We sell to integrators who build spot-welding and handling lines, and they keep asking for a floor-mounted six-axis robot arm that carries a heavy gun or gripper a long way out. I want our own: 150 kg at the tool, with the load's centre up to 300 mm in front of the flange, and 3,100 mm of reach to the wrist centre. It must work all the way round itself with no blind sector. The three main axes should do at least 100°/s and the wrist axes at least 140°/s. It must come back to a point within ±0.2 mm. Plan on 300 a year. It's a middle-priced machine, so cost counts, but not before uptime.

It has to fit what customers already have. Tools bolt to an ISO 9409-1 face on the 160 mm circle. The feet must stand on an 800 mm square steel floor plate with M20 bolts. Fitters bring it in on a forklift through a 1,400 mm gate, so keep it under 1,600 kg. The drive cabinet stands apart and gives 400 V three-phase, 10.5 kVA in all. Weld shops are dirty and wet in places, so IP54. Customers also want a 10 bar air line and a signal line brought up to the elbow, so that they can hang their own hoses from there.

We're a machine works: we machine bought-in castings, turn, cut gears and fold sheet. We have no gear grinder, so teeth stay as they come out of hardening, apart from a polish. The deburring drum takes nothing over 300 mm long; bigger pieces get their edges broken by hand. At 300 a year I won't pay for press or die-casting tools.

# The design

**What 150 kg at 3.1 m asks**

The load's centre lies 235 + 300 = 535 mm beyond the wrist centre.

- Shoulder: with the lower arm at its forward limit, 10° above level, the payload alone gives 150 × 9.81 × 3.315 m = 4,880 N m. With the links, the stretched arm needs an estimated 11 kN m.
- Elbow: the payload gives 150 × 9.81 × 2.212 m = 3,255 N m; with the links, an estimated 5,120 N m.
- Bend and roll: 150 × 9.81 × 0.535 m = 790 N m, plus the hand.
- Swivel: an estimated inertia of 3,330 kg m², of which the payload is 1,980.

The reach splits into 320 mm from swivel to shoulder, a lower arm of 1,120, and 240 square to 1,660 from elbow to wrist, which is 1,677. The lower arm's range ends 10° above level, where it reaches 1,120 × cos 10° = 1,103 mm forward. The sum is 320 + 1,103 + 1,677 = 3,100 mm; a forearm sized for a level lower arm would leave it 17 mm short.

**Four choices that shape the arm**

| Question | Chosen | Rejected, and why |
|---|---|---|
| Holding up the shoulder | Coil-spring balancer behind it | Motor alone: 11,000 / (201 × 0.86) = 64 N m rated, against 46. Gas spring: its pressure needs upkeep |
| Wrist motors | Behind the elbow, driving three concentric shafts | At the wrist: 36 kg × 9.81 × 1.66 m = 590 N m more on an elbow with 500 spare |
| Cables past the swivel | Up through a hollow reducer | An outside loop, exposed to spatter and in the way of a full turn |
| Swivel stop | Hinged dog that swings 40° each way | Fixed lug and block: their own widths become a blind sector |

**The balancer**

Three nested springs pull a rod pinned 170 mm from the shoulder axis. With the arm 80° forward they give 34.7 kN × 0.169 m = 5.9 kN m. The worst moment left for the motor is an estimated 6,950 N m, at 38° of forward lean. The turret's cheeks give under the pull, so the can hangs on spherical bearings. A bridge joins the two ears that hold the rod's pin.

**Torque and speed, axis by axis**

| Axis | Motor × ratio | Rated after losses, N m | Reducer peak, N m | Speed, °/s |
|---|---|---|---|---|
| Swivel | 35 N m × 203 | 4,200, held down for reducer life | 7,840 | 120 |
| Shoulder | 46 × 201 | 7,950 | 12,000 | 115 |
| Elbow | 35 × 201 | 5,620 | 7,600 | 115 |
| Roll | 12 × 134 | 1,290 | 2,450 | 170 |
| Bend | 12 × 142 | 1,330 | 2,450 | 155 |
| Twist | 12 × 82 | 750 | 1,450 | 280 |

The fastest motor turns at 20 rpm × 203 = 4,060 rpm, under its 4,500 limit. The swivel's peak gives 7,840 / 3,330 = 2.4 rad/s², so full speed takes about 0.9 s.

All six reducers are bought cycloidal units with built-in main bearings. The weakest screw ring at the shoulder is twelve M16 on Ø190, which hold 12 × 99 kN × 0.15 × 0.095 m = 17 kN m by friction. At the elbow it is eighteen M12 on Ø160, with 18 × 53 kN × 0.15 × 0.08 m = 11.4 kN m. Both exceed the drive's peak.

**Teeth that can't be ground**

Each gear tooth is cut 0.06 modules thin, so hardening distortion can't jam a mesh. At the centre gear that leaves 0.30 mm of backlash, of which quench and fits take 0.19 at most. Behind the 35.6:1 reducer it becomes 0.30 / 142.5 / 35.6 × 3,100 = 0.18 mm at full reach, so this mesh alone uses nearly half of the ±0.2 mm band. Shims set the mitre gears.

**Stopping a full turn**

At full speed the stretched arm carries ½ × 3,330 × 2.09² = 7.3 kJ. The dog meets a block that slides between two crush tubes. A tube folds at an estimated 75 kN over 85 mm, which takes 6.4 kJ; friction takes the rest. That leaves no margin, so the need is missed: the tubes need a thicker wall that takes clearly more than the 7.3 kJ without friction, and dog, pin and lugs must be worked out for the higher force. As inertia and folding force are both estimates, tubes must be crushed in a press to show it. Shoulder and elbow end on polyurethane buffers just beyond the software limits. At 115°/s the payload alone brings ½ × 150 × (3.315 × 2.01)² = 3.3 kJ to the shoulder's and 1.5 kJ to the elbow's, far more than such small buffers absorb. What pins and lugs take by bending must be worked out; if it falls short, these axes need crush elements too.

**Pieces and how they are made**

| Family | Material | Process, and what it asks |
|---|---|---|
| Base, turret, lower arm, elbow housing, wrist body, tilting housing | Ductile iron | Sand cast, milled; 3 mm stock on machined faces |
| Forearm | Aluminium A356 | Sand cast in one piece, both ends machined |
| Gears, pinions, mitres | 16MnCr5 | Turned, hobbed or milled, case-hardened, flanks polished |
| Wrist drive shafts | S235 tubes, C45 ends | Welded, then hardened at the ends and ground |
| Balancer can | S235 | Sawn and turned pieces, welded |
| Springs | Spring steel | Coiled hot, ends ground |
| Tool flange | C45 | Turned, drilled, blackened |
| Boxes, sheet covers, guards | S235 sheet, 2 to 5 mm | Laser cut, most of them bent |
| Stop dog, block, rod, pins | 42CrMo4 | Cut, milled or turned; quenched and tempered |
| Gaskets | NBR | Cut from sheet with a plotter knife |

At 300 a year a foundry pattern pays for itself, and cored castings give closed, stiff sections without long welds. No made piece needs a press or die-casting tool. Those over 300 mm long get their edges broken by hand, as the drum can't take them. The lower arm is hollow, with walls of about 14 mm.

The forearm tapers from Ø196 to Ø160 with a 13 mm wall. The payload bends its root with 1,472 N × 1.905 m = 2.80 kN m, which is 8.7 MPa on 321 cm³. The elbow drive's peak of 7.6 kN m would make it 24 MPa, against about 60 that sand-cast A356-T6 stands in fatigue. In that temper the tube's strength is ample; weight decides. The same taper in iron would weigh 30 kg more and cost the elbow 230 N m.

**Cables and air**

Eight lines pass the swivel inside a fixed steel tube of Ø100 bore. Four go to motors 1 and 2. Power, signal, the customer's line and air cross shoulder and elbow in M50 conduit, and run through the lower arm between two steel pipes. A junction box at the elbow feeds the four upper motors through keyed plugs. No wire enters the wrist.

**Assembly and service**

1. Press the cable tube into the base and fit the swivel stop.
2. Build the turret on its reducer, lower it on, and bolt it from below.
3. Add the shoulder reducer, its motor and the lower arm; then pin in the balancer, held compressed by jacking bolts.
4. Build elbow and forearm aside and bolt them on.
5. Push the wrist onto three splines, which meet one after the other.
6. Lay the harness, then fit covers and fork pockets.

Grease nipples serve every reducer except the roll one, which is greased for life. Gauge-pin holes find each axis's zero.

**Check against the brief**

| Target | Verdict |
|---|---|
| 150 kg, 300 mm off the flange | To be tested; worked out at 87 % of the shoulder's rating and 91 % of the elbow's |
| Reach 3,100 mm | Met: 3,100 from the swivel axis, with the lower arm at its limit 10° above level |
| No blind sector | Met: ±180° |
| 100°/s main, 140°/s wrist | Met with a light load: slowest 115 and 155. To be tested with 150 kg, where shoulder, elbow and bend miss it on paper: lifting it at 100°/s in the worst poses takes 6,950 × 1.75 / 0.86 = 14 kW from the shoulder's motor and 5,120 × 1.75 / 0.8 = 11 kW from the elbow's. They are rated at 9.6 and 7.3, enough for 9.6 × 0.86 / 6.95 = 1.19 rad/s or 68°/s, and 7.3 × 0.8 / 5.12 = 1.14 rad/s or 65°/s. The bend lifts the load's 790 N m and the twist reducer's 11 × 9.81 × 0.17 = 18, so its 2.5 kW give 2.5 × 0.78 / 0.81 = 2.41 rad/s or 138°/s, and less with the rest of the hand; the roll is as near the edge. Question to the buyer: will that do in these poses, or may motors and supply grow? |
| ±0.2 mm | To be tested; first the lost motion of reducers and wrist gears must be added to the centre gear's 0.18 mm |
| ISO 9409-1, 160 circle | Missed by one thread: the standard has eleven M10 threads and one Ø10 pin hole on the circle, the model ten and two, with the Ø100 recess. One pin hole must become a thread; as drawn, a tool drilled for eleven screws leaves one out |
| 800 mm plate, M20 | Met: feet span 690, eight bolts |
| 1,400 mm gate | Met: 1,230 over the fork pockets |
| Under 1,600 kg | Met: 1,380 |
| 400 V, 10.5 kVA | To be tested over a work cycle; the motors can't all run at full power together, and the lifts of 14 and 11 kW above exceed the supply while they last, so the controller caps the motors' total power and slows such lifts. Even at 68°/s the shoulder leaves at most 10.5 − 9.6 = 0.9 kW for losses and the other axes |
| IP54 | To be tested |
| Air and signals at the elbow | Met: a 10 bar coupling and a 19-pole socket on the elbow guard, fed from the base panel |
| Middle price | Not costed |
| Uptime before cost | Not shown: the life of reducers, springs and twisted lines must be worked out for a work cycle, and the lines tested |

The elbow's motor has a brake of 40 N m. The swivel's, of 72, could hold 72 × 201 = 14.5 kN m there, more than the screw ring's friction; 40 × 201 = 8.0 kN m lies above the load's 5.1 and below the ring's 11.4, but stops take longer. The two motors are otherwise alike, so a spare must be picked by its plate. Stops on the brake alone need a test, and before it the reducers' limit for emergency stops must be checked with their maker: each brake can load its reducer above the peak in the table, the elbow's still with 8.0 kN m against 7.6 and the swivel's with 72 × 203 = 14.6 against 7.8. The model below still has crush tubes with a 2.5 mm wall, and it can't be released until tubes, dog, pin and lugs are put right, the stops of shoulder and elbow are worked out, the tool flange has its eleventh thread and the buyer has answered on speed.

Weak spots that remain:

- The motors are rated at 2,000 rpm and give less torque above it, so heavy loads can't always move at top speed. How far they may fall below the brief's speeds is for the buyer to say.
- Crush tubes and stop rod, or buffer and pin, are renewed after a blow at speed.
- Arm and balancer pass within a few millimetres, so the first castings must be measured there, and the arm's recess deepened in the pattern if the drawn 6 mm isn't kept.
- The controller has to bar some combined poses, such as elbow against balancer.

design.py (build123d, millimetres) builds the pieces and their assembly, and ends with product, the parts list, where each made piece names the folder of its shop programs. Its other words: bodies: what moves as one, the first standing still; joins: how the copies of a body hold; joints: a tree, each at 0 in the pose drawn; stops: copies that meet at the end of a range; loops: pins that close a linkage; couples: gears, screws, belts and cables; followers: pushed along until they touch; springs: their two ends; cables: drawn only; order: each copy with the way it comes from, and how far; show: about six seconds of the product at work; stands: false if it is held, hung or bolted down; mounted: what a wall, door or bench holds; pushed: stays until it is moved on; yearly: how many are made in a year; spec: the ratings, loads, sizes and flows of such a product; drives: what moves each axis; tools: tool points with their payload; tolerances: datums, sizes and fits that matter, by piece. Part 1 of 6:

FILE: design.py
"""Six-axis floor robot: 150 kg payload, 3100 mm reach, spring balancer, wrist driven from the elbow."""

import math
from functools import cache
from typing import NamedTuple

from build123d import *


# ---------------------------------------------------------------- Axes and pose
SHOULDER_X, SHOULDER_Z = 320, 670
ARM_LENGTH = 1120
ELBOW_OFFSET = 240
FOREARM_LENGTH = 1660
FLANGE_X = 235  # from the wrist centre
LEAN, RISE = 37, 34.5  # the lower arm leans back from upright; the forearm rises from level

X, Y, Z = Vector(1, 0, 0), Vector(0, 1, 0), Vector(0, 0, 1)
CUT = Mode.SUBTRACT


def polar(r, degrees):
    return r * math.cos(math.radians(degrees)), r * math.sin(math.radians(degrees))


def side_way(degrees):
    """A direction in the plane of the arm, rising from +x."""
    x, z = polar(1, degrees)
    return Vector(x, 0, z)


def frame(origin, z_way, x_way=None):
    """A plane with that normal; its x is the first of the other two axes unless it is given."""
    return Plane(origin, x_way or (Y if abs(z_way.X) > 0.99 else X if abs(z_way.X) < 0.01 else Y), z_way)


def place(origin, z_way=Z, x_way=None):
    return frame(origin, z_way, x_way).location


SHOULDER = Vector(SHOULDER_X, 0, SHOULDER_Z)
ELBOW = SHOULDER + side_way(90 + LEAN) * ARM_LENGTH
FORWARD, UPWARD = side_way(RISE), side_way(90 + RISE)
GROUND = Location()
ARM = place(SHOULDER, -Y, side_way(90 + LEAN))  # x along the lower arm, y to its rear, z outward
FORE = place(ELBOW + UPWARD * ELBOW_OFFSET, UPWARD, FORWARD)  # x along axis 4, from above the elbow
WRIST = FORE * Pos(FOREARM_LENGTH, 0, 0)

# ---------------------------------------------------------------- Standard sizes
PITCH = {3: 0.5, 4: 0.7, 5: 0.8, 6: 1, 8: 1.25, 10: 1.5, 12: 1.75, 16: 2, 20: 2.5}
CLEARANCE = {3: 3.4, 4: 4.5, 5: 5.5, 6: 6.6, 8: 9, 10: 11, 12: 13.5, 16: 17.5, 20: 22}
CAP_HEAD = {3: (5.5, 2.5), 4: (7, 3), 5: (8.5, 4), 6: (10, 5), 8: (13, 6), 10: (16, 8), 12: (18, 10), 16: (24, 14)}  # ISO 4762: head, key
BUTTON_HEAD = {5: (9.5, 2.75, 3), 6: (10.5, 3.3, 4)}  # ISO 7380: head, height, key
KEYS = {6: (6, 3.5, 2.8), 8: (7, 4, 3.3), 10: (8, 5, 3.3)}  # DIN 6885, by width: height, depth in the shaft, depth in the hub
SHAFT_CLIPS = {16: (1, 15.2, 3.7), 18: (1.2, 17, 3.9), 24: (1.2, 22.9, 4.4), 42: (1.75, 39.5, 6.5), 45: (1.75, 42.5, 6.7), 70: (2.5, 67, 8.1)}  # DIN 471: thickness, groove, lug
SHAFT_RINGS = {20: (1.2, 19.2, 1.75), 45: (1.5, 43.5, 2.3), 75: (2, 73, 2.8)}  # snap rings without lugs, DIN 9927: thickness, groove, width
BORE_RINGS = {32: (1.2, 33, 1.75), 58: (1.5, 59.2, 2.3), 105: (2.5, 107.3, 3.4)}  # DIN 9928
BEARINGS = {"6004": (20, 42, 12), "6804": (20, 32, 7), "6809": (45, 58, 7), "6812": (60, 78, 10), "6909": (45, 68, 12), "6915": (75, 105, 16)}
SMALL_BEARING = 25  # up to this bore
NEEDLES = {"HK1616": (16, 22, 16), "HK2516": (25, 32, 16), "HK4020": (40, 47, 20), "HK6020": (60, 68, 20)}
SPHERICAL = (35, 55, 25, 20, 47)  # ISO 12240-1, GE 35: bore, outside, width of the inner and of the outer ring, sphere
MOTOR_SEAL, TUBE_SEAL = (60, 80, 8), (110, 130, 12)  # DIN 3760
SEALS = {"Shaft seal 20": (20, 32, 7), "Shaft seal 45": (45, 58, 7), "Shaft seal 60": MOTOR_SEAL, "Shaft seal 75": (75, 105, 10), "Shaft seal 110": TUBE_SEAL, "Sleeve seal": (45, 68, 8), "Rod wiper": (50, 60, 7)}
SLOW_SEALS = ("Shaft seal 110", "Rod wiper")  # NBR; the others run at up to 12.7 m/s and are FKM
DOWEL_D, DOWEL_HOLE, DOWEL_POSITION = 8, 11, 0.1  # the hole H7 for a diamond pin, its depth, and its position to the spigot beside it
DIAMOND_HEAD, DIAMOND_LAND, DIAMOND_WAIST = 7, 1.6, 6  # shank and head fill their blind holes, which shut the pin in
WASHERS = {8: (16, 1.6), 10: (20, 2), 12: (24, 2.5)}  # ISO 7089: outside, thickness
SLIP, SPIGOT = 0.04, 0.06  # play of a slip fit, and of a large spigot
PRESS, SNUG = 0.01, 0.01  # a journal is so much larger than its bearing or wheel (k5); an outer ring or a motor's shaft has so much play (H6)
TRACK = 0.05  # a seal's track is so much smaller than the bearing that passes over it
SHIM = 0.5  # DIN 988; thinner or thicker rings set the backlash of the mitre gears
GROOVES = {2: (1.5, 2.8), 3: (2.5, 4)}  # of an O-ring, by its cord: depth and width, squeezing it by 25 and 17 %
CLINCH = {4: (5.4, 7.9), 5: (6.4, 8.7)}  # self-clinching nuts: the hole in the sheet, the body
NEEDLE_SEATS = {name: outside - (0.05 if outside > 40 else 0.03) for name, (_, outside, _) in NEEDLES.items()}  # a drawn cup is held by its fit alone
STOCK = 3  # left on castings where they are machined
DRILL_POINT = 0.3  # height of a 118 degree point, in diameters
TOOLING = 9  # holes by which a casting is screwed to the machine's table


# ---------------------------------------------------------------- Features
def ring(count, start=0.0):
    return [start + 360 * k / count for k in range(count)]


def groups(middles, count, step):
    return [middle + (k - (count - 1) / 2) * step for middle in middles for k in range(count)]


def circle(d, angles):
    return [polar(d / 2, angle) for angle in angles]


def corners(half_x, half_y):
    return [(a * half_x, b * half_y) for a, b in ((1, 1), (-1, 1), (-1, -1), (1, -1))]


def on(plane, spots, z=0.0):
    return [plane.from_local_coords((x, y, z)) for x, y in spots]


class Holes(NamedTuple):
    """Holes that start at the spots; way points out of the metal. kind: drill, ream, sink (flat floor) or tap."""

    spots: list
    way: Vector
    d: float
    depth: float
    kind: str = "drill"
    pitch: float = 0
    pilot: float = 0  # depth of a tapped hole's pilot


def tapped(spots, way, d, depth, pitch=0, pilot=0):
    pitch = pitch or PITCH[d]
    return Holes(spots, way, d, depth, "tap", pitch, pilot or depth + 3 * pitch)


def tapped_through(spots, way, d, thickness, pitch=0):
    return tapped(spots, way, d, thickness + 2.5 * (pitch or PITCH[d]), pitch)


def clear(spots, way, d, thickness):
    """Clearance holes for screws of size d."""
    return Holes(spots, way, CLEARANCE[d], thickness + 1)


def reamed(spots, way, d, depth):
    return Holes(spots, way, d, depth, "ream")


class Seat(NamedTuple):
    """A round machined floor at the point, free for rise above it. Nothing is left to cut inside hole; a fit has its lead-in at mouth."""

    at: Vector
    way: Vector
    d: float
    rise: float
    hole: float = 0
    mouth: float = 0


class Flat(NamedTuple):
    """A machined rectangle with corners of the cutter's radius, free for rise above it."""

    at: Vector
    way: Vector
    width: float
    height: float
    rise: float


CUTTER_R, LEAD_IN = 10, 1


def revolved(points):
    """A solid about z from (diameter, z) corners."""
    return Solid.revolve(Face(Wire.make_polygon([(d / 2, 0, z) for d, z in points])), 360, Axis.Z)


def cutters(cut, stock=0.0):
    """The room that a cut takes; with stock, the smaller room that is cast."""
    if isinstance(cut, Holes):
        core = cut.d - cut.pitch
        floor = {"sink": [(cut.d, -cut.depth), (0, -cut.depth)], "tap": [(cut.d, -cut.depth), (core, -cut.depth), (core, -cut.pilot), (0, -cut.pilot - DRILL_POINT * core)]}
        tool = revolved([(0, 1), (cut.d, 1), *floor.get(cut.kind, [(cut.d, -cut.depth), (0, -cut.depth - DRILL_POINT * cut.d)])])
        return [] if stock else [tool.moved(place(spot, cut.way)) for spot in cut.spots]
    if isinstance(cut, Flat):
        with BuildSketch(frame(cut.at + cut.way * stock, cut.way), mode=Mode.PRIVATE) as outline:
            RectangleRounded(cut.width - 2 * stock, cut.height - 2 * stock, CUTTER_R + 0.5 - stock)
        return [Solid.extrude(outline.sketch.face(), cut.way * cut.rise)]
    d = cut.d - 2 * stock
    top = [(d, cut.mouth - LEAD_IN), (d + 2 * LEAD_IN + 1, cut.mouth + 0.5), (0, cut.mouth + 0.5)] if cut.mouth and not stock else [(d, cut.rise + stock), (0, cut.rise + stock)]
    floor = [(0, stock), (d, stock)] if not (stock and cut.hole) else [(0, 0), (d, 0)] if cut.hole >= d else [(0, 0), (cut.hole, 0), (cut.hole, stock), (d, stock)]
    return [revolved([*floor, *top]).moved(place(cut.at, cut.way))]


def machine(cuts, stock=0.0):
    """Takes seats, flats and holes out of the piece that is being built."""
    for cut in cuts:
        if not isinstance(cut, Holes):
            add(cutters(cut, stock), mode=CUT, clean=False)
    if holes := [tool for cut in cuts if isinstance(cut, Holes) for tool in cutters(cut, stock)]:
        add(holes, mode=CUT, clean=False)


def block(x, y, z, mode=Mode.ADD):
    with Locations((x[0], y[0], z[0])):
        Box(x[1] - x[0], y[1] - y[0], z[1] - z[0], align=Align.MIN, mode=mode)


def drum(origin, way, d, start, end, mode=Mode.ADD, edge=0.0):
    """A cylinder along way, with rounded edges if edge is given."""
    solid = Solid.make_cylinder(d / 2, end - start, frame(Vector(origin) + way * start, way))
    add(solid.fillet(edge, solid.edges().filter_by(GeomType.CIRCLE)) if edge else solid, mode=mode)


def spin(origin, way, points, mode=Mode.ADD):
    add(revolved(points).moved(place(origin, way)), mode=mode)


def rounded_wire(points, radii):
    """A closed outline through the points, each corner rounded to its radius."""
    radii = radii if isinstance(radii, (list, tuple)) else [radii] * len(points)
    turns = []
    for before, corner, after, r in zip([points[-1], *points], points, [*points[1:], points[0]], radii):
        a, b = (before - corner).normalized(), (after - corner).normalized()
        half = math.radians(a.get_angle(b)) / 2
        turns.append((corner + a * (r / math.tan(half)), corner + (a + b).normalized() * (r / math.sin(half) - r), corner + b * (r / math.tan(half))) if r else (corner,))
    edges = []
    for turn, following in zip(turns, [*turns[1:], turns[0]]):
        if len(turn) > 1:
            edges.append(Edge.make_three_point_arc(*turn))
        edges.append(Edge.make_line(turn[-1], following[0]))
    return Wire(edges)


def slab(plane, points, start, end, r=0.0, mode=Mode.ADD):
    """An outline on the plane, extruded from start to end along its normal."""
    extrude(Face(rounded_wire(on(plane, points, start), r)), end - start, plane.z_dir, mode=mode)


def rectangle(x, y):
    return [(x[0], y[0]), (x[1], y[0]), (x[1], y[1]), (x[0], y[1])]


SIDE = Plane.XZ  # outlines in (x, z); its normal is -y
END = Plane.YZ  # outlines in (y, z); its normal is +x


def side_slab(points, y, r=0.0, mode=Mode.ADD):
    slab(SIDE, points, -y[1], -y[0], r, mode)


def at_side(spots, y):
    return [Vector(x, y, z) for x, z in spots]


def at_end(spots, x):
    return [Vector(x, y, z) for y, z in spots]


def at_top(spots, z):
    return [Vector(x, y, z) for x, y in spots]


def shifted(spots, by):
    return [(a + by[0], b + by[1]) for a, b in spots]


class Turned(NamedTuple):
    """A lathe piece along z. Steps are (diameter, from, to), or (diameter, from, to, end diameter) for a cone."""

    outside: list
    inside: list = ()
    grooves: list = ()
    inner_grooves: list = ()
    edge: float = 0.5


def contour(steps, edge, sign, ends=(True, True)):
    """The corners of an outside (sign 1) or a bore (sign -1), with its free edges chamfered."""
    points = []
    for k, (d, start, end, *cone) in enumerate(steps):
        last = cone[0] if cone else d
        joined = (k > 0 and steps[k - 1][2] == start, k + 1 < len(steps) and steps[k + 1][1] == end)
        before = sign * (d - (steps[k - 1][3:] or steps[k - 1][:1])[0]) if joined[0] else 4 * edge * ends[0]
        after = sign * (last - steps[k + 1][0]) if joined[1] else 4 * edge * ends[1]
        a, b = (0 if cone or (inner and sign < 0 and d < 18) else min(edge, max(step, 0) / 3) for step, inner in zip((before, after), joined))
        a, b = (round(c, 1) if c > 0.25 and step >= 1.9 else 0 for c, step in ((a, before), (b, after)))
        points += [(d - sign * 2 * a, start)] * (a > 0) + [(d, start + a), (last, end - b)] + [(last - sign * 2 * b, end)] * (b > 0)
    return [p for k, p in enumerate(points) if k == 0 or p != points[k - 1]]


def bores(piece):
    """The contours of the piece's bores: one that runs through, or one for each end."""
    low, high, runs = piece.outside[0][1], piece.outside[-1][2], []
    for step in piece.inside:
        runs += [[]] * (not runs or runs[-1][-1][2] != step[1])
        runs[-1] = [*runs[-1], step]
    return [contour(run, piece.edge, -1, (run[0][1] == low, run[-1][2] == high)) for run in runs]


def turn(piece):
    """Revolves a lathe piece into the part that is being built."""
    outside = contour(piece.outside, piece.edge, 1)
    with BuildSketch(Plane.XZ, mode=Mode.PRIVATE) as section:
        for points, mode in [(outside, Mode.ADD), *((bore, CUT) for bore in bores(piece))]:
            Polygon((0, points[0][1]), *[(d / 2, z) for d, z in points], (0, points[-1][1]), align=None, mode=mode)
        for d, start, end in piece.grooves:
            Polygon(*rectangle((d / 2, d / 2 + 10), (start, end)), align=None, mode=CUT)
        for d, start, end in piece.inner_grooves:
            Polygon(*rectangle((0, d / 2), (start, end)), align=None, mode=CUT)
    revolve(section.sketch, Axis.Z)


def clip_groove(d, face, table=SHAFT_CLIPS, side=-1):
    """The groove of a circlip that lies against the face, on that side of it."""
    thickness, groove, _ = table[d]
    return (groove, *sorted((face, face + side * (thickness + (0.1 if thickness < 1.7 else 0.15)))))


class ORing(NamedTuple):
    """An O-ring about z. Its groove runs round a spigot, or lies in a face that looks toward +z (side 1) or -z (side -1)."""

    bore: int
    cord: int
    z: float
    side: int = 0

    @property
    def middle(self):
        return self.z + self.side * (self.cord / 2 - GROOVES[self.cord][0])

    @property
    def groove(self):
        """Round a spigot: its floor's diameter, from, to."""
        return self.bore, self.z - GROOVES[self.cord][1] / 2, self.z + GROOVES[self.cord][1] / 2


def on_spigot(d, cord, z):
    return ORing(round(d - 2 * GROOVES[cord][0]), cord, z)


def ring_groove(seal):
    (depth, width), d = GROOVES[seal.cord], seal.bore + seal.cord
    section = rectangle((d - width, d + width), (seal.z, seal.z - seal.side * depth)) if seal.side else rectangle((seal.bore, d + 2 * width), seal.groove[1:])
    spin((0, 0, 0), Z, section, CUT)


class Key(NamedTuple):
    """A parallel key on the +x side of a shaft along z, tight (P9) in shaft and hub. The hollow shafts take keys 6 wide, which leave their walls whole."""

    shaft: float
    middle: float
    length: float = 25
    width: float = 6

    @property
    def place(self):
        return place((self.shaft / 2 - KEYS[self.width][1], 0, self.middle), X, Z)


def keyseat(key):
    with BuildSketch(key.place, mode=Mode.PRIVATE) as slot:
        SlotOverall(key.length + 0.1, key.width)
    extrude(slot.sketch, 10, mode=CUT)


def keyway(bore, start, end, width=6):
    block((0, bore / 2 + KEYS[width][2]), (-width / 2, width / 2), (start, end), CUT)


class Teeth(NamedTuple):
    module: float
    count: int
    start: float = 0
    end: float = 0

    @property
    def pitch(self):
        return self.module * self.count

    @property
    def tip(self):
        return self.module * (self.count + 2)

    @property
    def thinned(self):
        """What is taken off each tooth."""
        return round(GEAR_THINNING * self.module, 2) if self.module > 1 else SPLINE_THINNING


# Teeth are cut before they are case-hardened, and their flanks are then polished, not ground; the mitres are straight
# So a mesh has 0.12 modules of backlash: 0.30 at the centre gear and 0.24 in the elbow, of which the quench and the fits take 0.19 and 0.18 at most
PRESSURE_ANGLE, GEAR_THINNING, SPLINE_THINNING = math.radians(20), 0.06, 0.05  # in modules; in mm


def half_tooth(module, count, r, thinned):
    """Half the angle that an involute tooth takes at the radius."""
    pitch_r = module * count / 2
    slope = math.acos(min(1, pitch_r * math.cos(PRESSURE_ANGLE) / r))
    return (math.pi * module / 2 - thinned) / (2 * pitch_r) + math.tan(PRESSURE_ANGLE) - PRESSURE_ANGLE - math.tan(slope) + slope


def spur_teeth(teeth):
    """Cuts the gaps of a spur gear or a splined shaft; a tooth stands on +x."""
    m, n = teeth.module, teeth.count
    r, root = teeth.pitch / 2, 0.35 if n < 100 else 0.2

    def spot(gap, height, turn_by, side):
        radius = r + m * height
        angle = (2 * gap + 1) * math.pi / n + side * (math.pi / n - half_tooth(m, n, radius, teeth.thinned) - m * turn_by / radius)
        return Vector(radius * math.cos(angle), radius * math.sin(angle), teeth.start - 0.5)

    edges = []
    for gap in range(n):
        for side in (-1, 1):
            edges.append(Edge.make_spline([spot(gap, height, 0, side) for height in (1.1, 0.5, 0, -0.5, root - 1.25)]))
            edges.append(Edge.make_three_point_arc(*[spot(gap, *corner, side) for corner in ((root - 1.25, 0), (0.34 * root - 1.25, 0.31 * root), (-1.25, root))]))
        edges += [Edge.make_line(spot(gap, -1.25, root, -1), spot(gap, -1.25, root, 1)), Edge.make_line(spot(gap, 1.1, 0, 1), spot(gap + 1, 1.1, 0, -1))]
    rim = Wire.make_circle(r + 3 * m, Plane.XY.offset(teeth.start - 0.5))
    add(Solid.extrude(Face(rim, [Wire(edges)]), Z * (teeth.end - teeth.start + 1)), mode=CUT, clean=False)


SPLINE_HEIGHTS, SPLINE_LEAD = (-0.6, 0.25, 1.15), 4  # a splined bore's tips, middle and roots, in modules above the pitch circle; length of a lead-in


def spline_bore(teeth):
    return round(teeth.pitch + 2 * SPLINE_HEIGHTS[0] * teeth.module, 1)


def spline_flanks(teeth, heights=SPLINE_HEIGHTS):
    """Points on each flank of a splined bore, counter-clockwise; a space lies on +x."""
    radii = [teeth.pitch / 2 + teeth.module * height for height in heights]
    return [[polar(r, angle + side * math.degrees(half_tooth(teeth.module, teeth.count, r, 0))) for r in radii[::-side]] for angle in ring(teeth.count) for side in (-1, 1)]


def splined_bore(teeth, start, end):
    flanks = [at_top(flank, start) for flank in spline_flanks(teeth)]
    edges = [edge for flank, following in zip(flanks, [*flanks[1:], flanks[0]]) for edge in (Edge.make_three_point_arc(*flank), Edge.make_line(flank[-1], following[0]))]
    add(Solid.extrude(Face(Wire(edges)), Z * (end - start)), mode=CUT, clean=False)


def spline_steps(teeth, start):
    """The steps of a shaft's splined end, which tapers to lead it in."""
    return [(teeth.tip, start, teeth.end - SPLINE_LEAD), (teeth.tip, teeth.end - SPLINE_LEAD, teeth.end, teeth.tip - 5 * teeth.module)]


def socket_steps(teeth, start, end):
    """The steps of a splined bore, whose mouth widens."""
    return [(spline_bore(teeth), start, end - SPLINE_LEAD), (spline_bore(teeth), end - SPLINE_LEAD, end, teeth.tip + 2)]


MITRE_FACE = {29: 12, 20: 10}  # tooth length, by the number of teeth
MITRE_HEIGHTS, MITRE_ROOT = (1.3, 0.9, 0.5, 0.1, -0.3, -0.6, -0.8, -0.95), -1.18  # points of a flank and the root, in modules above the pitch cone
BASE_CONE = math.asin(math.sqrt(0.5) * math.cos(PRESSURE_ANGLE))


def mitre_spot(teeth, height, share=1.0):
    """(radius, z) of a point on a mitre gear's back cone, so many modules above the pitch cone. The apex is the origin."""
    rise = height * teeth.module * math.sqrt(0.5)
    return (teeth.pitch / 2 + rise) * share, (teeth.pitch / 2 - rise) * share


def mitre_toe(teeth):
    """How far from the apex the teeth begin, as a share of their end."""
    return 1 - MITRE_FACE[teeth.count] / (teeth.pitch * math.sqrt(0.5))


def spherical_involute(cone):
    """How far round the axis a flank has come from the base cone."""
    cone = max(cone, BASE_CONE)
    return math.acos(math.cos(cone) / math.cos(BASE_CONE)) / math.sin(BASE_CONE) - math.acos(math.tan(BASE_CONE) / math.tan(cone))


def mitre_flank(teeth, heights=MITRE_HEIGHTS):
    """Points of the +y flank of the gap on +x, from the tip to the root, at the back cone: straight lines from the apex run through them."""
    points = []
    for height in (*heights, MITRE_ROOT):
        r, z = mitre_spot(teeth, height)
        angle = math.pi / (2 * teeth.count) + teeth.thinned / teeth.pitch + spherical_involute(math.atan2(r, z)) - spherical_involute(math.pi / 4)
        points.append(Vector(*polar(r, math.degrees(angle) * (0.4 if height == MITRE_ROOT else 1)), z))
    return points


def mitre_head(teeth):
    """The steps of a mitre gear's blank, from the toe: tip cone and back cone."""
    toe = mitre_toe(teeth)
    spots = [mitre_spot(teeth, 1, toe), mitre_spot(teeth, 1), mitre_spot(teeth, -1.4)]
    return [(round(2 * a[0], 2), round(a[1], 2), round(b[1], 2), round(2 * b[0], 2)) for a, b in zip(spots, spots[1:])]


def mitre_dish(teeth):
    """The hollow inside a mitre gear's toe."""
    a, b = (mitre_spot(teeth, height, mitre_toe(teeth)) for height in (1, -1.4))
    return round(2 * a[0] - 0.8, 2), round(a[1], 2), round(b[1], 2), round(2 * b[0] - 0.8, 2)


def mitre_teeth(teeth):
    """Cuts the gaps of a mitre gear; a gap lies on +x."""
    far, ends = teeth.pitch * math.sqrt(0.5), []
    for distance in (far * mitre_toe(teeth) - 0.9, far + 0.3):
        left, right = ([Vector(p.X, side * p.Y, p.Z) * (distance / ((p.X + p.Z) * math.sqrt(0.5))) for p in mitre_flank(teeth)] for side in (1, -1))
        root = [left[-2], left[-1], right[-1], right[-2]]
        ends.append(Wire([Edge.make_spline(left[:-1]), *(Edge.make_line(a, b) for a, b in zip(root, root[1:])), Edge.make_spline(right[-2::-1]), Edge.make_line(right[0], left[0])]))
    gap = Solid.make_loft(ends, ruled=True)
    add([gap.moved(Rot(0, 0, angle)) for angle in ring(teeth.count)], mode=CUT, clean=False)


class Flange(NamedTuple):
    """A flange folded up along one side: its outline and holes in (along the side, height above the underside)."""

    side: str
    outline: list
    holes: list = ()


class Sheet(NamedTuple):
    """A folded piece: outer sizes x and y of the face on z = 0. Holes are (x, y, d) or slots (x, y, d, length in y), windows and tabs (x range, y range)."""

    thickness: float
    x: tuple
    y: tuple
    flanges: list = ()
    holes: list = ()
    windows: list = ()
    tabs: list = ()

    def flat(self, axis):
        """The range that stays flat between the bends, whose inner radius is one thickness."""
        sides, (low, high) = [f.side for f in self.flanges], getattr(self, axis)
        return low + 2 * self.thickness * ("-" + axis in sides), high - 2 * self.thickness * ("+" + axis in sides)

    def wall(self, side):
        """Origin, direction along, and outward direction of a flange's outer face."""
        out = {"x": X, "y": Y}[side[1]]
        return out * getattr(self, side[1])[side[0] == "+"], X + Y - out, out * (1 if side[0] == "+" else -1)

    def spots(self, side, spots):
        origin, along, _ = self.wall(side)
        return [origin + along * a + Z * h for a, h, *_ in spots]


def lip(side, start, end, thickness, height, holes=()):
    return Flange(side, [(start, 2 * thickness), (start, height), (end, height), (end, 2 * thickness)], holes)


def fold(sheet):
    """Builds a folded piece into the part that is being built."""
    t = sheet.thickness
    with BuildSketch(mode=Mode.PRIVATE) as face:
        for x, y in [(sheet.flat("x"), sheet.flat("y")), *sheet.tabs]:
            Polygon(*rectangle(x, y), align=None)
        for x, y in sheet.windows:
            with Locations((sum(x) / 2, sum(y) / 2)):
                RectangleRounded(x[1] - x[0], y[1] - y[0], 2 * t, mode=CUT)
        for x, y, d, *length in sheet.holes:
            with Locations((x, y)):
                SlotOverall(length[0], d, rotation=90, mode=CUT) if length else Circle(d / 2, mode=CUT)
    extrude(face.sketch, t)
    for flange in sheet.flanges:
        origin, along, out = sheet.wall(flange.side)
        start, end = flange.outline[0][0], flange.outline[-1][0]
        root = origin - out * 2 * t
        strip = Face(Wire.make_polygon([root + along * start, root + along * end, root + along * end + Z * t, root + along * start + Z * t]))
        add(Solid.revolve(strip, 90, Axis(root + Z * 2 * t, out.cross(Z))))
        extrude(Face(Wire.make_polygon(sheet.spots(flange.side, flange.outline))), t, -out)
        for spot, (_, _, d) in zip(sheet.spots(flange.side, flange.holes), flange.holes):
            drum(spot, out, d, -t - 0.5, 0.5, CUT)


# ---------------------------------------------------------------- Bought units: servo motors and cycloidal reducers
class Motor(NamedTuple):
    """An AC servo motor with brake and encoder. Its flange lies on z = 0, its shaft points to +z."""

    side: float
    length: float
    flange: float
    pilot: float
    pilot_height: float
    pcd: float
    bolt: int
    shaft: float
    shaft_length: float
    key: Key
    end_thread: int
    cap: float
    socket_x: float
    power_socket: int

    @property
    def bolts(self):
        return circle(self.pcd, ring(4, 45))


ENCODER_CAP, END_THREAD_DEPTH = 30, 22
SIGNAL_SOCKET, SOCKET_HEIGHT = 17, 10
MOTOR_PLUGS = {17: (34, 22, 13, 32), 23: (34, 22, 19, 32), 40: (42, 26, 30, 48)}  # circular connectors, by thread: height; the outlet's height, diameter and reach
LARGE = Motor(180, 280, 20, 114.3, 3, 200, 12, 35, 70, Key(35, 36, 50, 10), 8, 84, 66, 40)
LONG = LARGE._replace(length=320)  # for the shoulder: a longer stack in the same frame
SMALL = Motor(130, 225, 14, 110, 5, 145, 8, 28, 45, Key(28, 24, 32, 8), 6, 58, 47, 23)
MOTORS = {1: ("Large", LARGE), 2: ("Long", LONG), 3: ("Elbow", LARGE), **{axis: ("Small", SMALL) for axis in (4, 5, 6)}}  # the elbow's is a large one with a weaker brake
MOTOR_O_RING = ORing(118, 2, 0, 1)  # the small motors close the gear chamber with their flanges


def motor_stack(motor):
    """Where, behind the flange, the stator begins and ends, the brake begins, and the frame ends."""
    back = motor.length - ENCODER_CAP
    return -round(0.16 * back), -round(0.66 * back), -round(0.77 * back), -back


@cache
def make_motor_frame(motor):
    half, (front, rear, brake, back) = motor.side / 2, motor_stack(motor)
    bore, body, cut = motor.side - 26, half - 2, motor.side / 8
    with BuildPart() as part:
        slab(Plane.XY, corners(half, half), -motor.flange, 0, motor.side / 12)
        slab(Plane.XY, [p for a, b in corners(1, 1) for p in [(a * body, b * (body - cut)), (a * (body - cut), b * body)][:: a * b]], back, -motor.flange)
        for angle in ring(4, 45):  # channels for the screws and the driver
            width = WASHERS[motor.bolt][0] + 2
            with BuildSketch(Plane.XY.offset(back), mode=Mode.PRIVATE) as channel:
                with Locations(polar(motor.pcd / 2 + 15, angle)):
                    SlotCenterToCenter(30, width, rotation=angle)
            extrude(channel.sketch, -back - motor.flange, mode=CUT)
        drum((0, 0, 0), Z, motor.pilot - SLIP, 0, motor.pilot_height)
        drum((0, 0, 0), Z, motor.cap, -motor.length, back, edge=3)
        drum((0, 0, 0), Z, motor.cap, back - 4, back)
        for x, d in ((motor.socket_x, motor.power_socket), (-motor.socket_x, SIGNAL_SOCKET)):
            drum((x, 0, 0), Z, d, back - SOCKET_HEIGHT, back)
        journal = motor.shaft + 0.06
        spin((0, 0, 0), Z, [(0, 6), (journal, 6), (journal, front + 12), (bore, front + 12), (bore, rear - 10), (journal, rear - 10), (journal, brake), (bore - 10, brake), (bore - 10, back + 6), (20, back + 6), (20, back), (motor.cap - 6, back), (motor.cap - 6, 3 - motor.length), (0, 3 - motor.length)], CUT)
        machine([clear(at_top(motor.bolts, 0), Z, motor.bolt, motor.flange)])
        if motor is SMALL:
            ring_groove(MOTOR_O_RING)
    return part.part


@cache
def make_motor_stator(motor):
    front, rear, _, _ = motor_stack(motor)
    outer, inner = motor.side - 26, round(0.55 * motor.side) + 1
    with BuildPart() as part:
        turn(Turned([(outer - 10, rear - 8, rear), (outer, rear, front), (outer - 10, front, front + 10)], [(inner + 6, rear - 8, rear), (inner, rear, front), (inner + 6, front, front + 10)], edge=1))
    return part.part


@cache
def make_motor_rotor(motor):
    front, rear, _, back = motor_stack(motor)
    with BuildPart() as part:
        turn(Turned([(10, back - 18, back + 8), (motor.shaft, back + 8, rear - 9.9), (motor.shaft + 10, rear - 9.9, rear), (round(0.55 * motor.side), rear, front), (motor.shaft + 10, front, front + 11.9), (motor.shaft, front + 11.9, motor.shaft_length)]))
        keyseat(motor.key)
        drum((0, 0, 0), Z, motor.end_thread, motor.shaft_length - END_THREAD_DEPTH, motor.shaft_length, CUT)
    return part.part


@cache
def make_motor_brake(motor):
    _, _, brake, back = motor_stack(motor)
    d = motor.side - 40
    with BuildPart() as part:  # coil body, armature and friction disc
        turn(Turned([(d, back + 10, brake)], [(motor.shaft + 0.5, back + 10, brake)], [(d - 16, brake - 9, brake - 5), (d - 4, brake - 14, brake - 13)]))
    return part.part


@cache
def make_motor_encoder(motor):
    back = motor_stack(motor)[3]
    with BuildPart() as part:
        turn(Turned([(40, back - 22, back - 4), (48, back - 4, back)], [(10.2, back - 19, back)]))
    return part.part


@cache
def make_plug(socket):
    """An angled plug that screws onto a socket at the origin; its cable leaves toward +y."""
    height, outlet, d, reach = MOTOR_PLUGS[socket]
    with BuildPart() as part:
        turn(Turned([(socket + 5, 0, 12), (socket + 2, 12, height)], [(socket, 0, SOCKET_HEIGHT)], edge=1))
        drum((0, 0, outlet), Y, d, 0, reach)
    return part.part


class Reducer(NamedTuple):
    """A two-stage cycloidal reducer. The carrier's face lies on z = 0, the body stands toward +z. Teeth and pins are not drawn."""

    length: float
    hub: float  # the carrier's spigot
    bore: float
    body: float  # the case's spigot
    front: float  # where the case begins
    flange: float
    flange_z: tuple
    case_pcd: float
    case_angles: list
    case_bolt: int
    carrier_pcd: float
    carrier_angles: list
    carrier_bolt: int
    input: float  # diameter of the input gear
    ratio: float
    kg: float
    back: float = 0  # spigot behind the flange, if it is not the body's
    cranks: int = 3

    __hash__ = lambda self: hash(self.length)

    @property
    def case_bolts(self):
        return circle(self.case_pcd, self.case_angles)

    @property
    def carrier_bolts(self):
        return circle(self.carrier_pcd, self.carrier_angles)

    @property
    def section(self):  # of a main bearing, and the thickness of a disc
        return round(0.12 * self.length)

    @property
    def race(self):
        return round(0.9 * self.body)

    def level(self, k):
        """Faces along the stack: 0 bearing, 1 and 2 discs, 3 bearing, 4 planet gears, 5 their end."""
        return round(0.33 * self.length) + k * self.section

    @property
    def crank_spots(self):
        return circle((self.race + self.input) / 2 - 2, ring(self.cranks))

    @property
    def pillar_spots(self):
        return circle((self.race + self.input) / 2 - 2, ring(self.cranks, 180 / self.cranks))

    @property
    def pillar(self):
        return round(0.22 * (self.race - self.input))

    @property
    def grease_ways(self):
        """They run through carrier, discs and case, between the cranks and the pillars."""
        return circle(self.input + 38, ring(2 * self.cranks, 90 / self.cranks))


SWIVEL_FROM_TOP = [81.5, *groups([284], 7, 22.5)]
SWIVEL_FROM_BELOW = [*groups([36.5], 3, 22.5), *groups([149], 5, 22.5)]
REDUCER_1 = Reducer(101, 320, 116, 372, 10, 440, (45, 73), 410, SWIVEL_FROM_TOP + SWIVEL_FROM_BELOW, 12, 270, ring(12, 15), 16, 152, 35.6, 80)
REDUCER_2 = Reducer(137, 236, 44, 284, 10, 325, (63, 98), 302, groups([-4, 189], 12, 12), 12, 190, ring(12, 15), 16, 40, 201, 57)
REDUCER_3 = Reducer(112, 196, 44, 224, 8, 270, (62, 90), 244, groups([85, 275], 11, 10) + groups([180], 5, 10), 10, 160, ring(18, 10), 12, 40, 201, 36)
REDUCER_4 = Reducer(82, 178, 76 + SLIP, 196, 8, 232, (42, 62), 214, groups(ring(4, 45), 5, 9.5), 8, 160, ring(16, 11.25), 10, 88, 67, 15, 196)  # sold closed and greased for life
REDUCER_5 = Reducer(62, 140, 42, 176, 6, 216, (42, 56), 198, groups(ring(4, 45), 5, 9.5), 6, 112, groups([90, 270], 5, 22), 10, 35, 71, 10, cranks=2)
REDUCER_6 = Reducer(68, 160, 20, 182, 7, 220, (42, 62), 200, groups([180, 60, 300], 6, 9), 6, 126, ring(6, 15), 10, 35, 41, 11, 140)
TAPPED_CASES = {REDUCER_1: SWIVEL_FROM_TOP, REDUCER_2: REDUCER_2.case_angles, REDUCER_3: REDUCER_3.case_angles}
SEAL_SECTION, CASE_BACK = 3, 4
CARRIER_O_RINGS = {unit: ORing(bore, cord, 0, -1) for unit, bore, cord in ((REDUCER_1, 219, 3), (REDUCER_2, 219, 3), (REDUCER_3, 178, 3), (REDUCER_4, 137, 2), (REDUCER_5, 127, 2), (REDUCER_6, 57, 2))}
CARRIER_DOWELS = {unit: polar(r, angle) for unit, r, angle in ((REDUCER_1, 135, 0), (REDUCER_2, 95, 0), (REDUCER_3, 65, 0), (REDUCER_4, 80, 0), (REDUCER_5, 56, 0), (REDUCER_6, 63, 45))}
CASE_DOWEL = polar(REDUCER_5.case_pcd / 2, 0)  # of reducer 5, whose case drives the hand
GREASE_WAY, GREASE_HOLE = 10, 100  # in a reducer, and in the wall before it
INPUT_BEARING, INPUT_COLLAR = (55, 7), 40  # the input gears of reducers 5 and 6 run on two bearings of their own, which carry the mitres
INPUT_BEARING_Z = {REDUCER_5: (1, 41), REDUCER_6: (22, 61)}
OUTLET_6 = tapped([Vector(0, REDUCER_6.body / 2, 34)], Y, 10, 10, 1, 14)


def carrier_dowel(unit, at):
    """The hole for the diamond pin in the piece that is screwed to the carrier, whose frame is at."""
    return reamed(on(at, [CARRIER_DOWELS[unit]]), at.z_dir, DOWEL_D, DOWEL_HOLE)


def grease_ways(unit, start, end):
    if unit is not REDUCER_4:
        machine([Holes(at_top(unit.grease_ways, end), Z, GREASE_WAY, end - start, "sink")])


def input_bearing_seats(unit):
    for z in INPUT_BEARING_Z.get(unit, ()):
        drum((0, 0, 0), Z, INPUT_BEARING[0], z, z + INPUT_BEARING[1], CUT)


def case_o_ring(unit):
    """On the spigot behind the case's flange."""
    spigot = unit.length - unit.flange_z[1]
    return on_spigot(unit.back or unit.body, 3 if spigot > 10 else 2, unit.flange_z[1] + min(spigot / 2, 10))


@cache
def make_reducer_case(unit):
    (low, high), level, mouth = unit.flange_z, unit.level, unit.hub + 2 * SEAL_SECTION
    inside = [(mouth, unit.front, level(0)), (unit.race, level(0), level(1)), (unit.race - unit.section, level(1), level(3)), (unit.race, level(3), unit.length - CASE_BACK)]
    with BuildPart() as part:
        turn(Turned([(unit.body, unit.front, low), (unit.flange, low, high), (unit.back or unit.body, high, unit.length)], edge=1))
        if unit.back and unit.back < unit.race:
            inside[-1] = (unit.race, level(3), high - 0.8)
        for d, start, end in inside:
            drum((0, 0, 0), Z, d, start, end, CUT)
        drum((0, 0, 0), Z, unit.input + 0.2, level(3), unit.length, CUT)
        ring_groove(case_o_ring(unit))
        grease_ways(unit, unit.level(4), unit.length)
        if unit is REDUCER_6:
            input_bearing_seats(unit)
            machine([OUTLET_6])
        for angle, spot in zip(unit.case_angles, unit.case_bolts):
            with Locations((*spot, high)):
                Hole((unit.case_bolt if angle in TAPPED_CASES.get(unit, ()) else CLEARANCE[unit.case_bolt]) / 2, high - low)
        if unit is REDUCER_5:
            machine([Holes(at_top(unit.carrier_bolts, unit.length), Z, 17.5, CASE_BACK + 1, "sink"), reamed(at_top([CASE_DOWEL], low), -Z, DOWEL_D, DIAMOND_HEAD)])
    return part.part


def reducer_screw_ways(unit):
    """Reducer 5 is screwed on through its carrier: the ways for those screws' heads."""
    if unit is REDUCER_5:
        machine([Holes(at_top(unit.carrier_bolts, unit.length), Z, 17.5, unit.length - unit.level(0), "sink"), clear(at_top(unit.carrier_bolts, unit.level(0)), Z, unit.carrier_bolt, unit.level(0))])


@cache
def make_reducer_carrier(unit):
    level, core = unit.level, unit.race - 2 * unit.section
    with BuildPart() as part:
        turn(Turned([(unit.hub, 0, level(0) - 0.5), (core, level(0) - 0.5, level(1))], edge=1))
        drum((0, 0, 0), Z, core, level(3), level(4))
        for spot in unit.pillar_spots:
            drum((*spot, 0), Z, unit.pillar, level(1), level(3))
        for spot in unit.crank_spots:  # crankshaft and its planet gear
            drum((*spot, 0), Z, unit.pillar - 6, level(1), level(5) - 2)
            drum((*spot, 0), Z, (unit.race - unit.input) / 2 - 3, level(4) + 1, level(5) - 2)
        drum((0, 0, 0), Z, unit.bore, 0, level(4), CUT)
        drum((0, 0, 0), Z, INPUT_COLLAR + 2 if unit in INPUT_BEARING_Z else unit.input + 0.1, level(0), level(4), CUT)
        input_bearing_seats(unit)
        ring_groove(CARRIER_O_RINGS[unit])
        grease_ways(unit, level(0) if unit is REDUCER_6 else 0, level(4) - 0.5)
        machine([reamed(at_top([CARRIER_DOWELS[unit]], 0), -Z, DOWEL_D, DIAMOND_HEAD)])
        if unit is not REDUCER_5:
            machine([Holes(at_top(unit.carrier_bolts, 0), -Z, unit.carrier_bolt, level(0) - 3, "sink")])
        reducer_screw_ways(unit)
    return part.part


@cache
def make_reducer_disc(unit):
    with BuildPart() as part:
        start, end = unit.level(1) + 0.2, unit.level(2) - 0.2
        turn(Turned([(unit.race - unit.section - 1, start, end)], [(unit.input + 6, start, end)]))
        machine([Holes(at_top(unit.pillar_spots, end), Z, unit.pillar + 4, unit.section), Holes(at_top(unit.crank_spots, end), Z, unit.pillar - 6, unit.section)])
        grease_ways(unit, start, end)
        if unit is REDUCER_5:
            machine([Holes(at_top(unit.carrier_bolts, end), Z, 17.5, unit.section)])
    return part.part


@cache
def make_reducer_bearing(unit):
    with BuildPart() as part:
        turn(Turned([(unit.race, 0, unit.section)], [(unit.race - 2 * unit.section + 0.06, 0, unit.section)], edge=1))
    return part.part


@cache
def make_input_bearing():
    outside, width = INPUT_BEARING
    with BuildPart() as part:
        turn(Turned([(outside, 0, width)], [(REDUCER_5.input + 0.06, 0, width)], edge=0.3))
    return part.part


@cache
def make_reducer_seal(unit):
    with BuildPart() as part:
        turn(Turned([(unit.hub + 2 * SEAL_SECTION, unit.front + 1, unit.front + 8)], [(unit.hub - 0.4 * SEAL_SECTION, unit.front + 1, unit.front + 8)]))
    return part.part


HUB_GAP = 6  # from a motor's flange to the hub on its shaft
SLEEVE_1_TOP, CENTRE_GEAR_BOLTS = 113, circle(134, ring(6))
INPUT_SHAFT, INPUT_DEPTH = 20, 30  # the bore of the sleeves of reducers 5 and 6
ROLL_SPLINE = Teeth(1, 68, 1367, 1405)  # along the forearm


@cache
def make_swivel_sleeve():
    with BuildPart() as part:
        collar = (REDUCER_1.level(5) - 1, REDUCER_1.length - CASE_BACK - 0.1)
        turn(Turned([(REDUCER_1.input, REDUCER_1.level(0) + 0.1, collar[0]), (REDUCER_1.input + 12, *collar), (REDUCER_1.input, collar[1], SLEEVE_1_TOP)], [(REDUCER_1.bore, REDUCER_1.level(0) + 0.1, SLEEVE_1_TOP)], edge=1))
        machine([Holes(at_top(CENTRE_GEAR_BOLTS, SLEEVE_1_TOP), Z, 8, 20, "sink")])
    return part.part


@cache
def make_input_gear(unit, motor_gap):
    """The input gear of reducer 2 or 3, whose motor's flange lies motor_gap before the carrier."""
    start, floor, end = HUB_GAP - motor_gap, LARGE.shaft_length - motor_gap, unit.length - 1
    with BuildPart() as part:
        turn(Turned([(MOTOR_SEAL[0] - 4.3, start, start + 6, MOTOR_SEAL[0]), (MOTOR_SEAL[0], start + 6, floor + 8), (unit.input, floor + 8, end)], [(LARGE.shaft + SNUG, start, floor), (CLEARANCE[8], floor, floor + 22), (15, floor + 22, end)], edge=1))
        keyway(LARGE.shaft, start, floor, LARGE.key.width)
    return part.part


@cache
def make_roll_sleeve():
    low, high = REDUCER_4.level(0) + 0.1, REDUCER_4.length
    with BuildPart() as part:
        collar = (REDUCER_4.level(5) - 1, high - CASE_BACK - 0.1)
        turn(Turned([(REDUCER_4.input, low, collar[0]), (REDUCER_4.input + 12, *collar), (REDUCER_4.input, collar[1], high)], socket_steps(ROLL_SPLINE, low, high)))
        splined_bore(ROLL_SPLINE, low, high)
    return part.part


SLEEVE_LENGTH, SLEEVE_WEB = 46, 8


@cache
def make_input_sleeve(unit, mouth, length):
    """The input gear of reducer 5 or 6. The shaft comes in at z = 0, which lies at mouth in the reducer."""
    web, (first, second) = INPUT_DEPTH + 1, INPUT_BEARING_Z[unit]
    start, end = sorted(abs(z - mouth) for z in (first + INPUT_BEARING[1], second))
    sun = (unit.input, *sorted(abs(z - mouth) for z in (unit.level(4) + 0.5, unit.level(5) - 1.8)))
    with BuildPart() as part:
        turn(Turned([(unit.input, 0, start), (INPUT_COLLAR, start, end), (unit.input, end, length)], [(INPUT_SHAFT + SNUG, 0, web), (CLEARANCE[6], web, web + SLEEVE_WEB), (11, web + SLEEVE_WEB, length)], [sun], edge=0.3))
        keyway(INPUT_SHAFT, 0, web)
    return part.part


# ---------------------------------------------------------------- Standard parts
def hex_socket(key, top, depth):
    with BuildSketch(Plane.XY.offset(top), mode=Mode.PRIVATE) as socket:
        RegularPolygon(key / 2, 6, major_radius=False)
    extrude(socket.sketch, -depth, mode=CUT)


@cache
def make_cap_screw(d, length):
    head, key = CAP_HEAD[d]
    with BuildPart() as part:
        spin((0, 0, 0), Z, [(0, -length), (d - 1, -length), (d, 0.5 - length), (d, 0), (head, 0), (head, 0.9 * d), (head - 0.2 * d, d), (0, d)])
        hex_socket(key, d, 0.55 * d)
    return part.part


@cache
def make_washer_screw(d, length):
    """A cap screw with a captive hardened washer, for heads that bear on aluminium."""
    outside, thickness = WASHERS[d]
    with BuildPart() as part:
        add(make_cap_screw(d, length).moved(Pos(0, 0, thickness)))
        drum((0, 0, 0), Z, outside, 0, thickness)
    return part.part


@cache
def make_dowel(d, length):
    with BuildPart() as part:
        spin((0, 0, 0), Z, [(0, 0), (0.8 * d, 0), (d, 0.1 * d), (d, length - 0.1 * d), (0.8 * d, length), (0, length)])
    return part.part


@cache
def make_diamond_pin():
    """The shank lies below z = 0. The head bears on two lands, at +y and -y; along x its hole may lie 0.13 off."""
    d, shank, head, land, waist = DOWEL_D, DOWEL_HOLE, DIAMOND_HEAD, DIAMOND_LAND, DIAMOND_WAIST
    with BuildPart() as part:
        spin((0, 0, 0), Z, [(0, -shank), (d - 1, -shank), (d + 2 * PRESS, 1 - shank), (d + 2 * PRESS, 0), (d - SPIGOT, 0), (d - SPIGOT, head - 2), (d - 1, head), (0, head)])
        for side in (1, -1):
            slab(Plane.XY, [(side * x / 2, y / 2) for x, y in ((land, -d), (d + 1, -d), (d + 1, d), (land, d), (waist, 0))], 0, head, mode=CUT)
    return part.part


@cache
def make_button_screw(d, length):
    head, height, key = BUTTON_HEAD[d]
    with BuildPart() as part:
        spin((0, 0, 0), Z, [(0, -length), (d - 1, -length), (d, 0.5 - length), (d, 0), (head, 0), (head, 0.15 * height), (0.85 * head, 0.55 * height), (key + 1, height), (0, height)])
        hex_socket(key, height, 0.6 * height)
    return part.part


SET_SCREW = (8, 12)


@cache
def make_set_screw():
    """ISO 4026."""
    d, length = SET_SCREW
    with BuildPart() as part:
        spin((0, 0, 0), Z, [(0, -length), (d - 1.2, -length), (d, 0.6 - length), (d, 0), (0, 0)])
        hex_socket(d / 2, 0, 3.9)
    return part.part


@cache
def make_clinch_nut(d):
    shank, body = CLINCH[d]
    with BuildPart() as part:
        turn(Turned([(shank, -0.9, 0), (body, 0, 2)], [(d, -0.9, 2)], edge=0))
    return part.part


SHIMS = {20: 28}  # outside, by bore


@cache
def make_shim(bore):
    with BuildPart() as part:
        turn(Turned([(SHIMS[bore], 0, SHIM)], [(bore + SLIP, 0, SHIM)], edge=0))
    return part.part


LOCK_WASHER_T, LUG_PALM, LUG_TUBE, LUG_REACH, STUD_LENGTH = 1.6, 1.7, 5.5, 18, 15


def make_earth_stud():
    """A self-clinching stud M6, flush with the sheet's far face."""
    with BuildPart() as part:
        spin((0, 0, 0), Z, [(0, 0), (6, 0), (6, STUD_LENGTH - 0.6), (4.8, STUD_LENGTH), (0, STUD_LENGTH)])
    return part.part


@cache
def make_lock_washer():
    """DIN 127 B for M6, pressed flat."""
    with BuildPart() as part:
        turn(Turned([(11.8, 0, LOCK_WASHER_T)], [(6.8, 0, LOCK_WASHER_T)], edge=0))
        block((0, 6), (-0.2, 0.2), (0, LOCK_WASHER_T), CUT)
    return part.part


@cache
def make_earth_lug():
    """A bare ring terminal for 6 mm2 and M6; the wire leaves along +x."""
    with BuildPart() as part:
        slab(Plane.XY, rectangle((-5, 11), (-5, 5)), 0, LUG_PALM, [5, 3, 3, 4.9])
        drum((0, 0, LUG_TUBE / 2 + 0.1), X, LUG_TUBE, LUG_REACH - 9, LUG_REACH)
        drum((0, 0, LUG_TUBE / 2 + 0.1), X, 3.8, LUG_REACH - 7, LUG_REACH, CUT)
        drum((0, 0, 0), Z, 6.4, 0, LUG_PALM, CUT)
    return part.part


@cache
def make_bearing_ring(name, outer):
    """In the larger bearings the row of balls is a band on the inner ring, which runs in the groove of the outer."""
    bore, outside, width = BEARINGS[name]
    split, balls, play = bore + 0.32 * (outside - bore), bore + 0.7 * (outside - bore), 0.05 * outer
    with BuildPart() as part:
        turn(Turned([(outside if outer else split, 0, width)], [(split + 0.1 if outer else bore, 0, width)], edge=0.3))
        if bore > SMALL_BEARING:
            spin((0, 0, 0), Z, rectangle((split - 1, balls + 2 * play), (0.3 * width - play, 0.7 * width + play)), CUT if outer else Mode.ADD)
    return part.part


@cache
def make_needle_ring(name, outer):
    """The drawn cup with its two lips, or the needles in their cage."""
    bore, outside, width = NEEDLES[name]
    cup = Turned([(outside, 0, width)], [(bore + 1, 0, width)], inner_grooves=[(outside - 2, 1, width - 1)], edge=0.3)
    with BuildPart() as part:
        turn(cup if outer else Turned([(outside - 2.1, 1.1, width - 1.1)], [(bore, 1.1, width - 1.1)], edge=0.3))
    return part.part


@cache
def make_spherical_ring(outer):
    """A ring of a spherical plain bearing, whose centre is the origin."""
    bore, outside, inner_width, outer_width, sphere = SPHERICAL
    half = (outer_width if outer else inner_width) / 2
    with BuildPart() as part:
        turn(Turned([(outside, -half, half)], [(bore, -half, half)]))
        Sphere(sphere / 2 + 0.03 * outer, mode=CUT if outer else Mode.INTERSECT)
    return part.part


@cache
def make_shaft_seal(size):
    """DIN 3760 A, with the grip of its rim and its lip; the open side faces +z."""
    shaft, outside, width = size
    s, rim, lip_d = outside - shaft, outside + 0.1, shaft - 0.4
    with BuildPart() as part:
        spin((0, 0, 0), Z, [(shaft + 0.2 * s, 0), (outside - 1.4, 0), (rim, 0.8), (rim, width), (outside - 0.25 * s, width), (outside - 0.25 * s, 0.3 * width), (shaft + 0.3 * s, 0.3 * width), (shaft + 0.3 * s, 0.9 * width), (shaft + 0.2 * s, 0.95 * width), (lip_d, 0.72 * width), (shaft + 0.17 * s, 0.3 * width)])
    return part.part

@cache
def make_circlip(d):
    thickness, groove, lug = SHAFT_CLIPS[d]
    r = groove / 2
    with BuildPart() as part:
        with BuildSketch():
            Circle(r + 0.65 * lug)
            Circle(r, mode=CUT)
            with Locations(*[(-math.sqrt((r + lug * 0.52) ** 2 - lug**2), side * lug) for side in (1, -1)]):
                Circle(0.48 * lug)
                Circle(0.2 * lug, mode=CUT)
            with Locations((-r, 0)):
                Rectangle(3 * lug, 1.3 * lug, mode=CUT)
        extrude(amount=thickness)
    return part.part


@cache
def make_snap_ring(d, inner=False):
    thickness, groove, width = (BORE_RINGS if inner else SHAFT_RINGS)[d]
    outside = groove + 2 * width * (not inner)
    with BuildPart() as part:
        with BuildSketch():
            Circle(outside / 2)
            Circle(outside / 2 - width, mode=CUT)
            with Locations((-groove / 2, 0)):
                Rectangle(groove / 2, 0.15 * d if inner else width, mode=CUT)
        extrude(amount=thickness)
    return part.part


@cache
def make_key(width, length):
    with BuildPart() as part:
        with BuildSketch():
            SlotOverall(length, width)
        extrude(amount=KEYS[width][0])
    return part.part


@cache
def make_o_ring(bore, cord):
    with BuildPart() as part:
        Torus((bore + cord) / 2, cord / 2)
    return part.part


@cache
def make_grease_nipple():
    """DIN 71412 A, M10 x 1."""
    with BuildPart() as part:
        spin((0, 0, 0), Z, [(0, -5.5), (9, -5.5), (10, -5), (10, 0), (6, 0), (6, 3), (4.9, 4.4), (4.9, 5.8), (6.5, 6.8), (6.5, 7.9), (3.2, 10.5), (0, 10.5)])
        with BuildSketch():
            RegularPolygon(5.5, 6, major_radius=False)
        extrude(amount=3)
    return part.part


PLUGS = {10: (1, 8, 14, 3, 5), 20: (1.5, 14, 25, 4, 10)}  # DIN 908: pitch, length, collar, its height, key


@cache
def make_screw_plug(d):
    _, length, collar, height, key = PLUGS[d]
    with BuildPart() as part:
        turn(Turned([(d, -length, 0), (collar, 0, height)]))
        hex_socket(key, height, 5)
    return part.part


LARGE_BUFFER, SMALL_BUFFER = (50, 30, 10, 28), (40, 15, 8, 20)  # diameter, height, thread, stud


@cache
def make_buffer(size):
    d, height, thread, stud = size
    with BuildPart() as part:
        turn(Turned([(thread, -stud, 0), (d, 0, height)], edge=1))
    return part.part


# ---------------------------------------------------------------- Base
PLATE_HALF, PLATE_Z = 270, (14, 36)
FOOT_REACH, FOOT_SPAN, CORNER_REACH = 345, (165, 275), 325
FLOOR_BOLTS = [p for a, b in corners(1, 1) for p in ((a * 305, b * 220), (a * 220, b * 305))]
DRUM_D, DRUM_WALL, DRUM_TOP, BASE_TOP = 510, 16, 190, 266
RIM_D, RIM_BORE = 478, 448
DECK_Z, DECK_UNDER = 208, 178
LUG_COUNT, LUG_WIDTH, LUG_R, LUG_Z = 18, 52, 249, (228, 262)
TUNNEL_X, TUNNEL_HALF, TUNNEL_TOP = -348, 160, 234
TUNNEL_FLANGE_X, TUNNEL_ROOF = -322, 190  # the roof is sunk where the swivel dog passes
TUNNEL_PAD, TUNNEL_PAD_TAP, PAD_RISE = ((-276, -190), (95, 170)), (-242, 126), 6
# The dog hangs from the turret. A wedge-shaped block on the base swings it against the side of its slot, which stops axis 1 just beyond half a turn either way
DOG_X, DOG_Z, DOG_HALF, DOG_LENGTH, DOG_T, DOG_PIN = 270, 284, 12, 84, 14, (12, 30)
DOG_SWING, OVERRUN, WEDGE_TOP, WEDGE_TOE, WEDGE_X = 40, 2, 236, 205, (-281, -257)
# The block slides on a rod between two crush tubes. A tube folds at about 75 kN over 85 mm, which is 18 degrees of swivel;
# with the block's friction that takes the 7.3 kJ of the stretched arm at full load and speed. The tubes are cut to fit between block and lugs
STOP_ROD_AT, STOP_ROD_D, CRUSH_TUBE, STOP_EYE = Vector(-298, 0, 212), 24, (30, 25), (-320, 18)  # the tube's outside and bore; the eye's back and half length
STOP_LUG_X, STOP_LUG_Y = -254, 132
STOP_ROD_LOCK = tapped([Vector(STOP_ROD_AT.X, (STOP_LUG_Y + TUNNEL_HALF) / 2, TUNNEL_TOP)], Z, SET_SCREW[0], SET_SCREW[1] + 2)
LOCATING_HOLES = [(300, 187), (-300, -187)]  # for the dowels of the floor plate
# Gauge pins find each axis's zero, with the lower arm upright and the forearm level. Diameter of the holes, by axis
GAUGES, GAUGE_1, GAUGE_DEPTH = {1: 8, 2: 10, 3: 10, 4: 6, 5: 6, 6: 6}, polar(240, 88), 8
TUNNEL_WINDOW = ((-120, 120), (45, 165))
BOX_BOLTS = [(y, z) for y in (-140, 140) for z in (65, 190)]
BATTERY_Y, BATTERY_HALF, BATTERY_Z, BATTERY_FLOOR = -288, 106, (14, 146), -252
BATTERY_MIDDLE = (0, 80)
BATTERY_BOLTS = shifted(corners(96, 56), BATTERY_MIDDLE)
BOARD_SIZE, BOARD_HOLES, BOARD_POST, BOARD_PLUG_Y = (110, 64), corners(50, 27), 8, 8
BATTERY_LEAD, BATTERY_LEAD_D, LEAD_HOLE, LEAD_GROMMET_T = (72, 80), 4, 14, 6
EARTH_POINT = (57, 200)  # inside the connector box, on bare metal
TUBE_SEAT = 124  # the tube is pressed into the deck
CABLE_TUBE = Turned([(TUBE_SEAT + 0.09, 0, 6), (TUBE_SEAL[0], 6, 310), (TUBE_SEAL[0], 310, 318, 104.7)], [(100, 0, 318)], edge=1)
CABLE_TUBE_Z = DECK_Z - 6
GLAND_BOLTS = circle(128, ring(4, 45))
BOTTOM_D, BOTTOM_T, BOTTOM_BOLTS = 530, 3, circle(506, ring(16, 11.25))  # a cover on a gasket shuts the drum from below
SWIVEL_PLACE = Pos(0, 0, DECK_Z)
DECK_NIPPLE = Vector(*REDUCER_1.grease_ways[1], DECK_UNDER)  # reached through the hand hole; the grease rises through reducer 1 to the plug in the turret
BASE_TOOLING = [(a * 292, b * 292) for a, b in corners(1, 1)] + [(a * 235, b * 235) for a, b in corners(1, 1)]
SWIVEL_CARRIER = clear(at_top(REDUCER_1.carrier_bolts, DECK_UNDER), -Z, 16, DECK_Z - DECK_UNDER)
BOTTOM_TAPS = tapped(at_top(BOTTOM_BOLTS, PLATE_Z[0]), -Z, 6, 14)
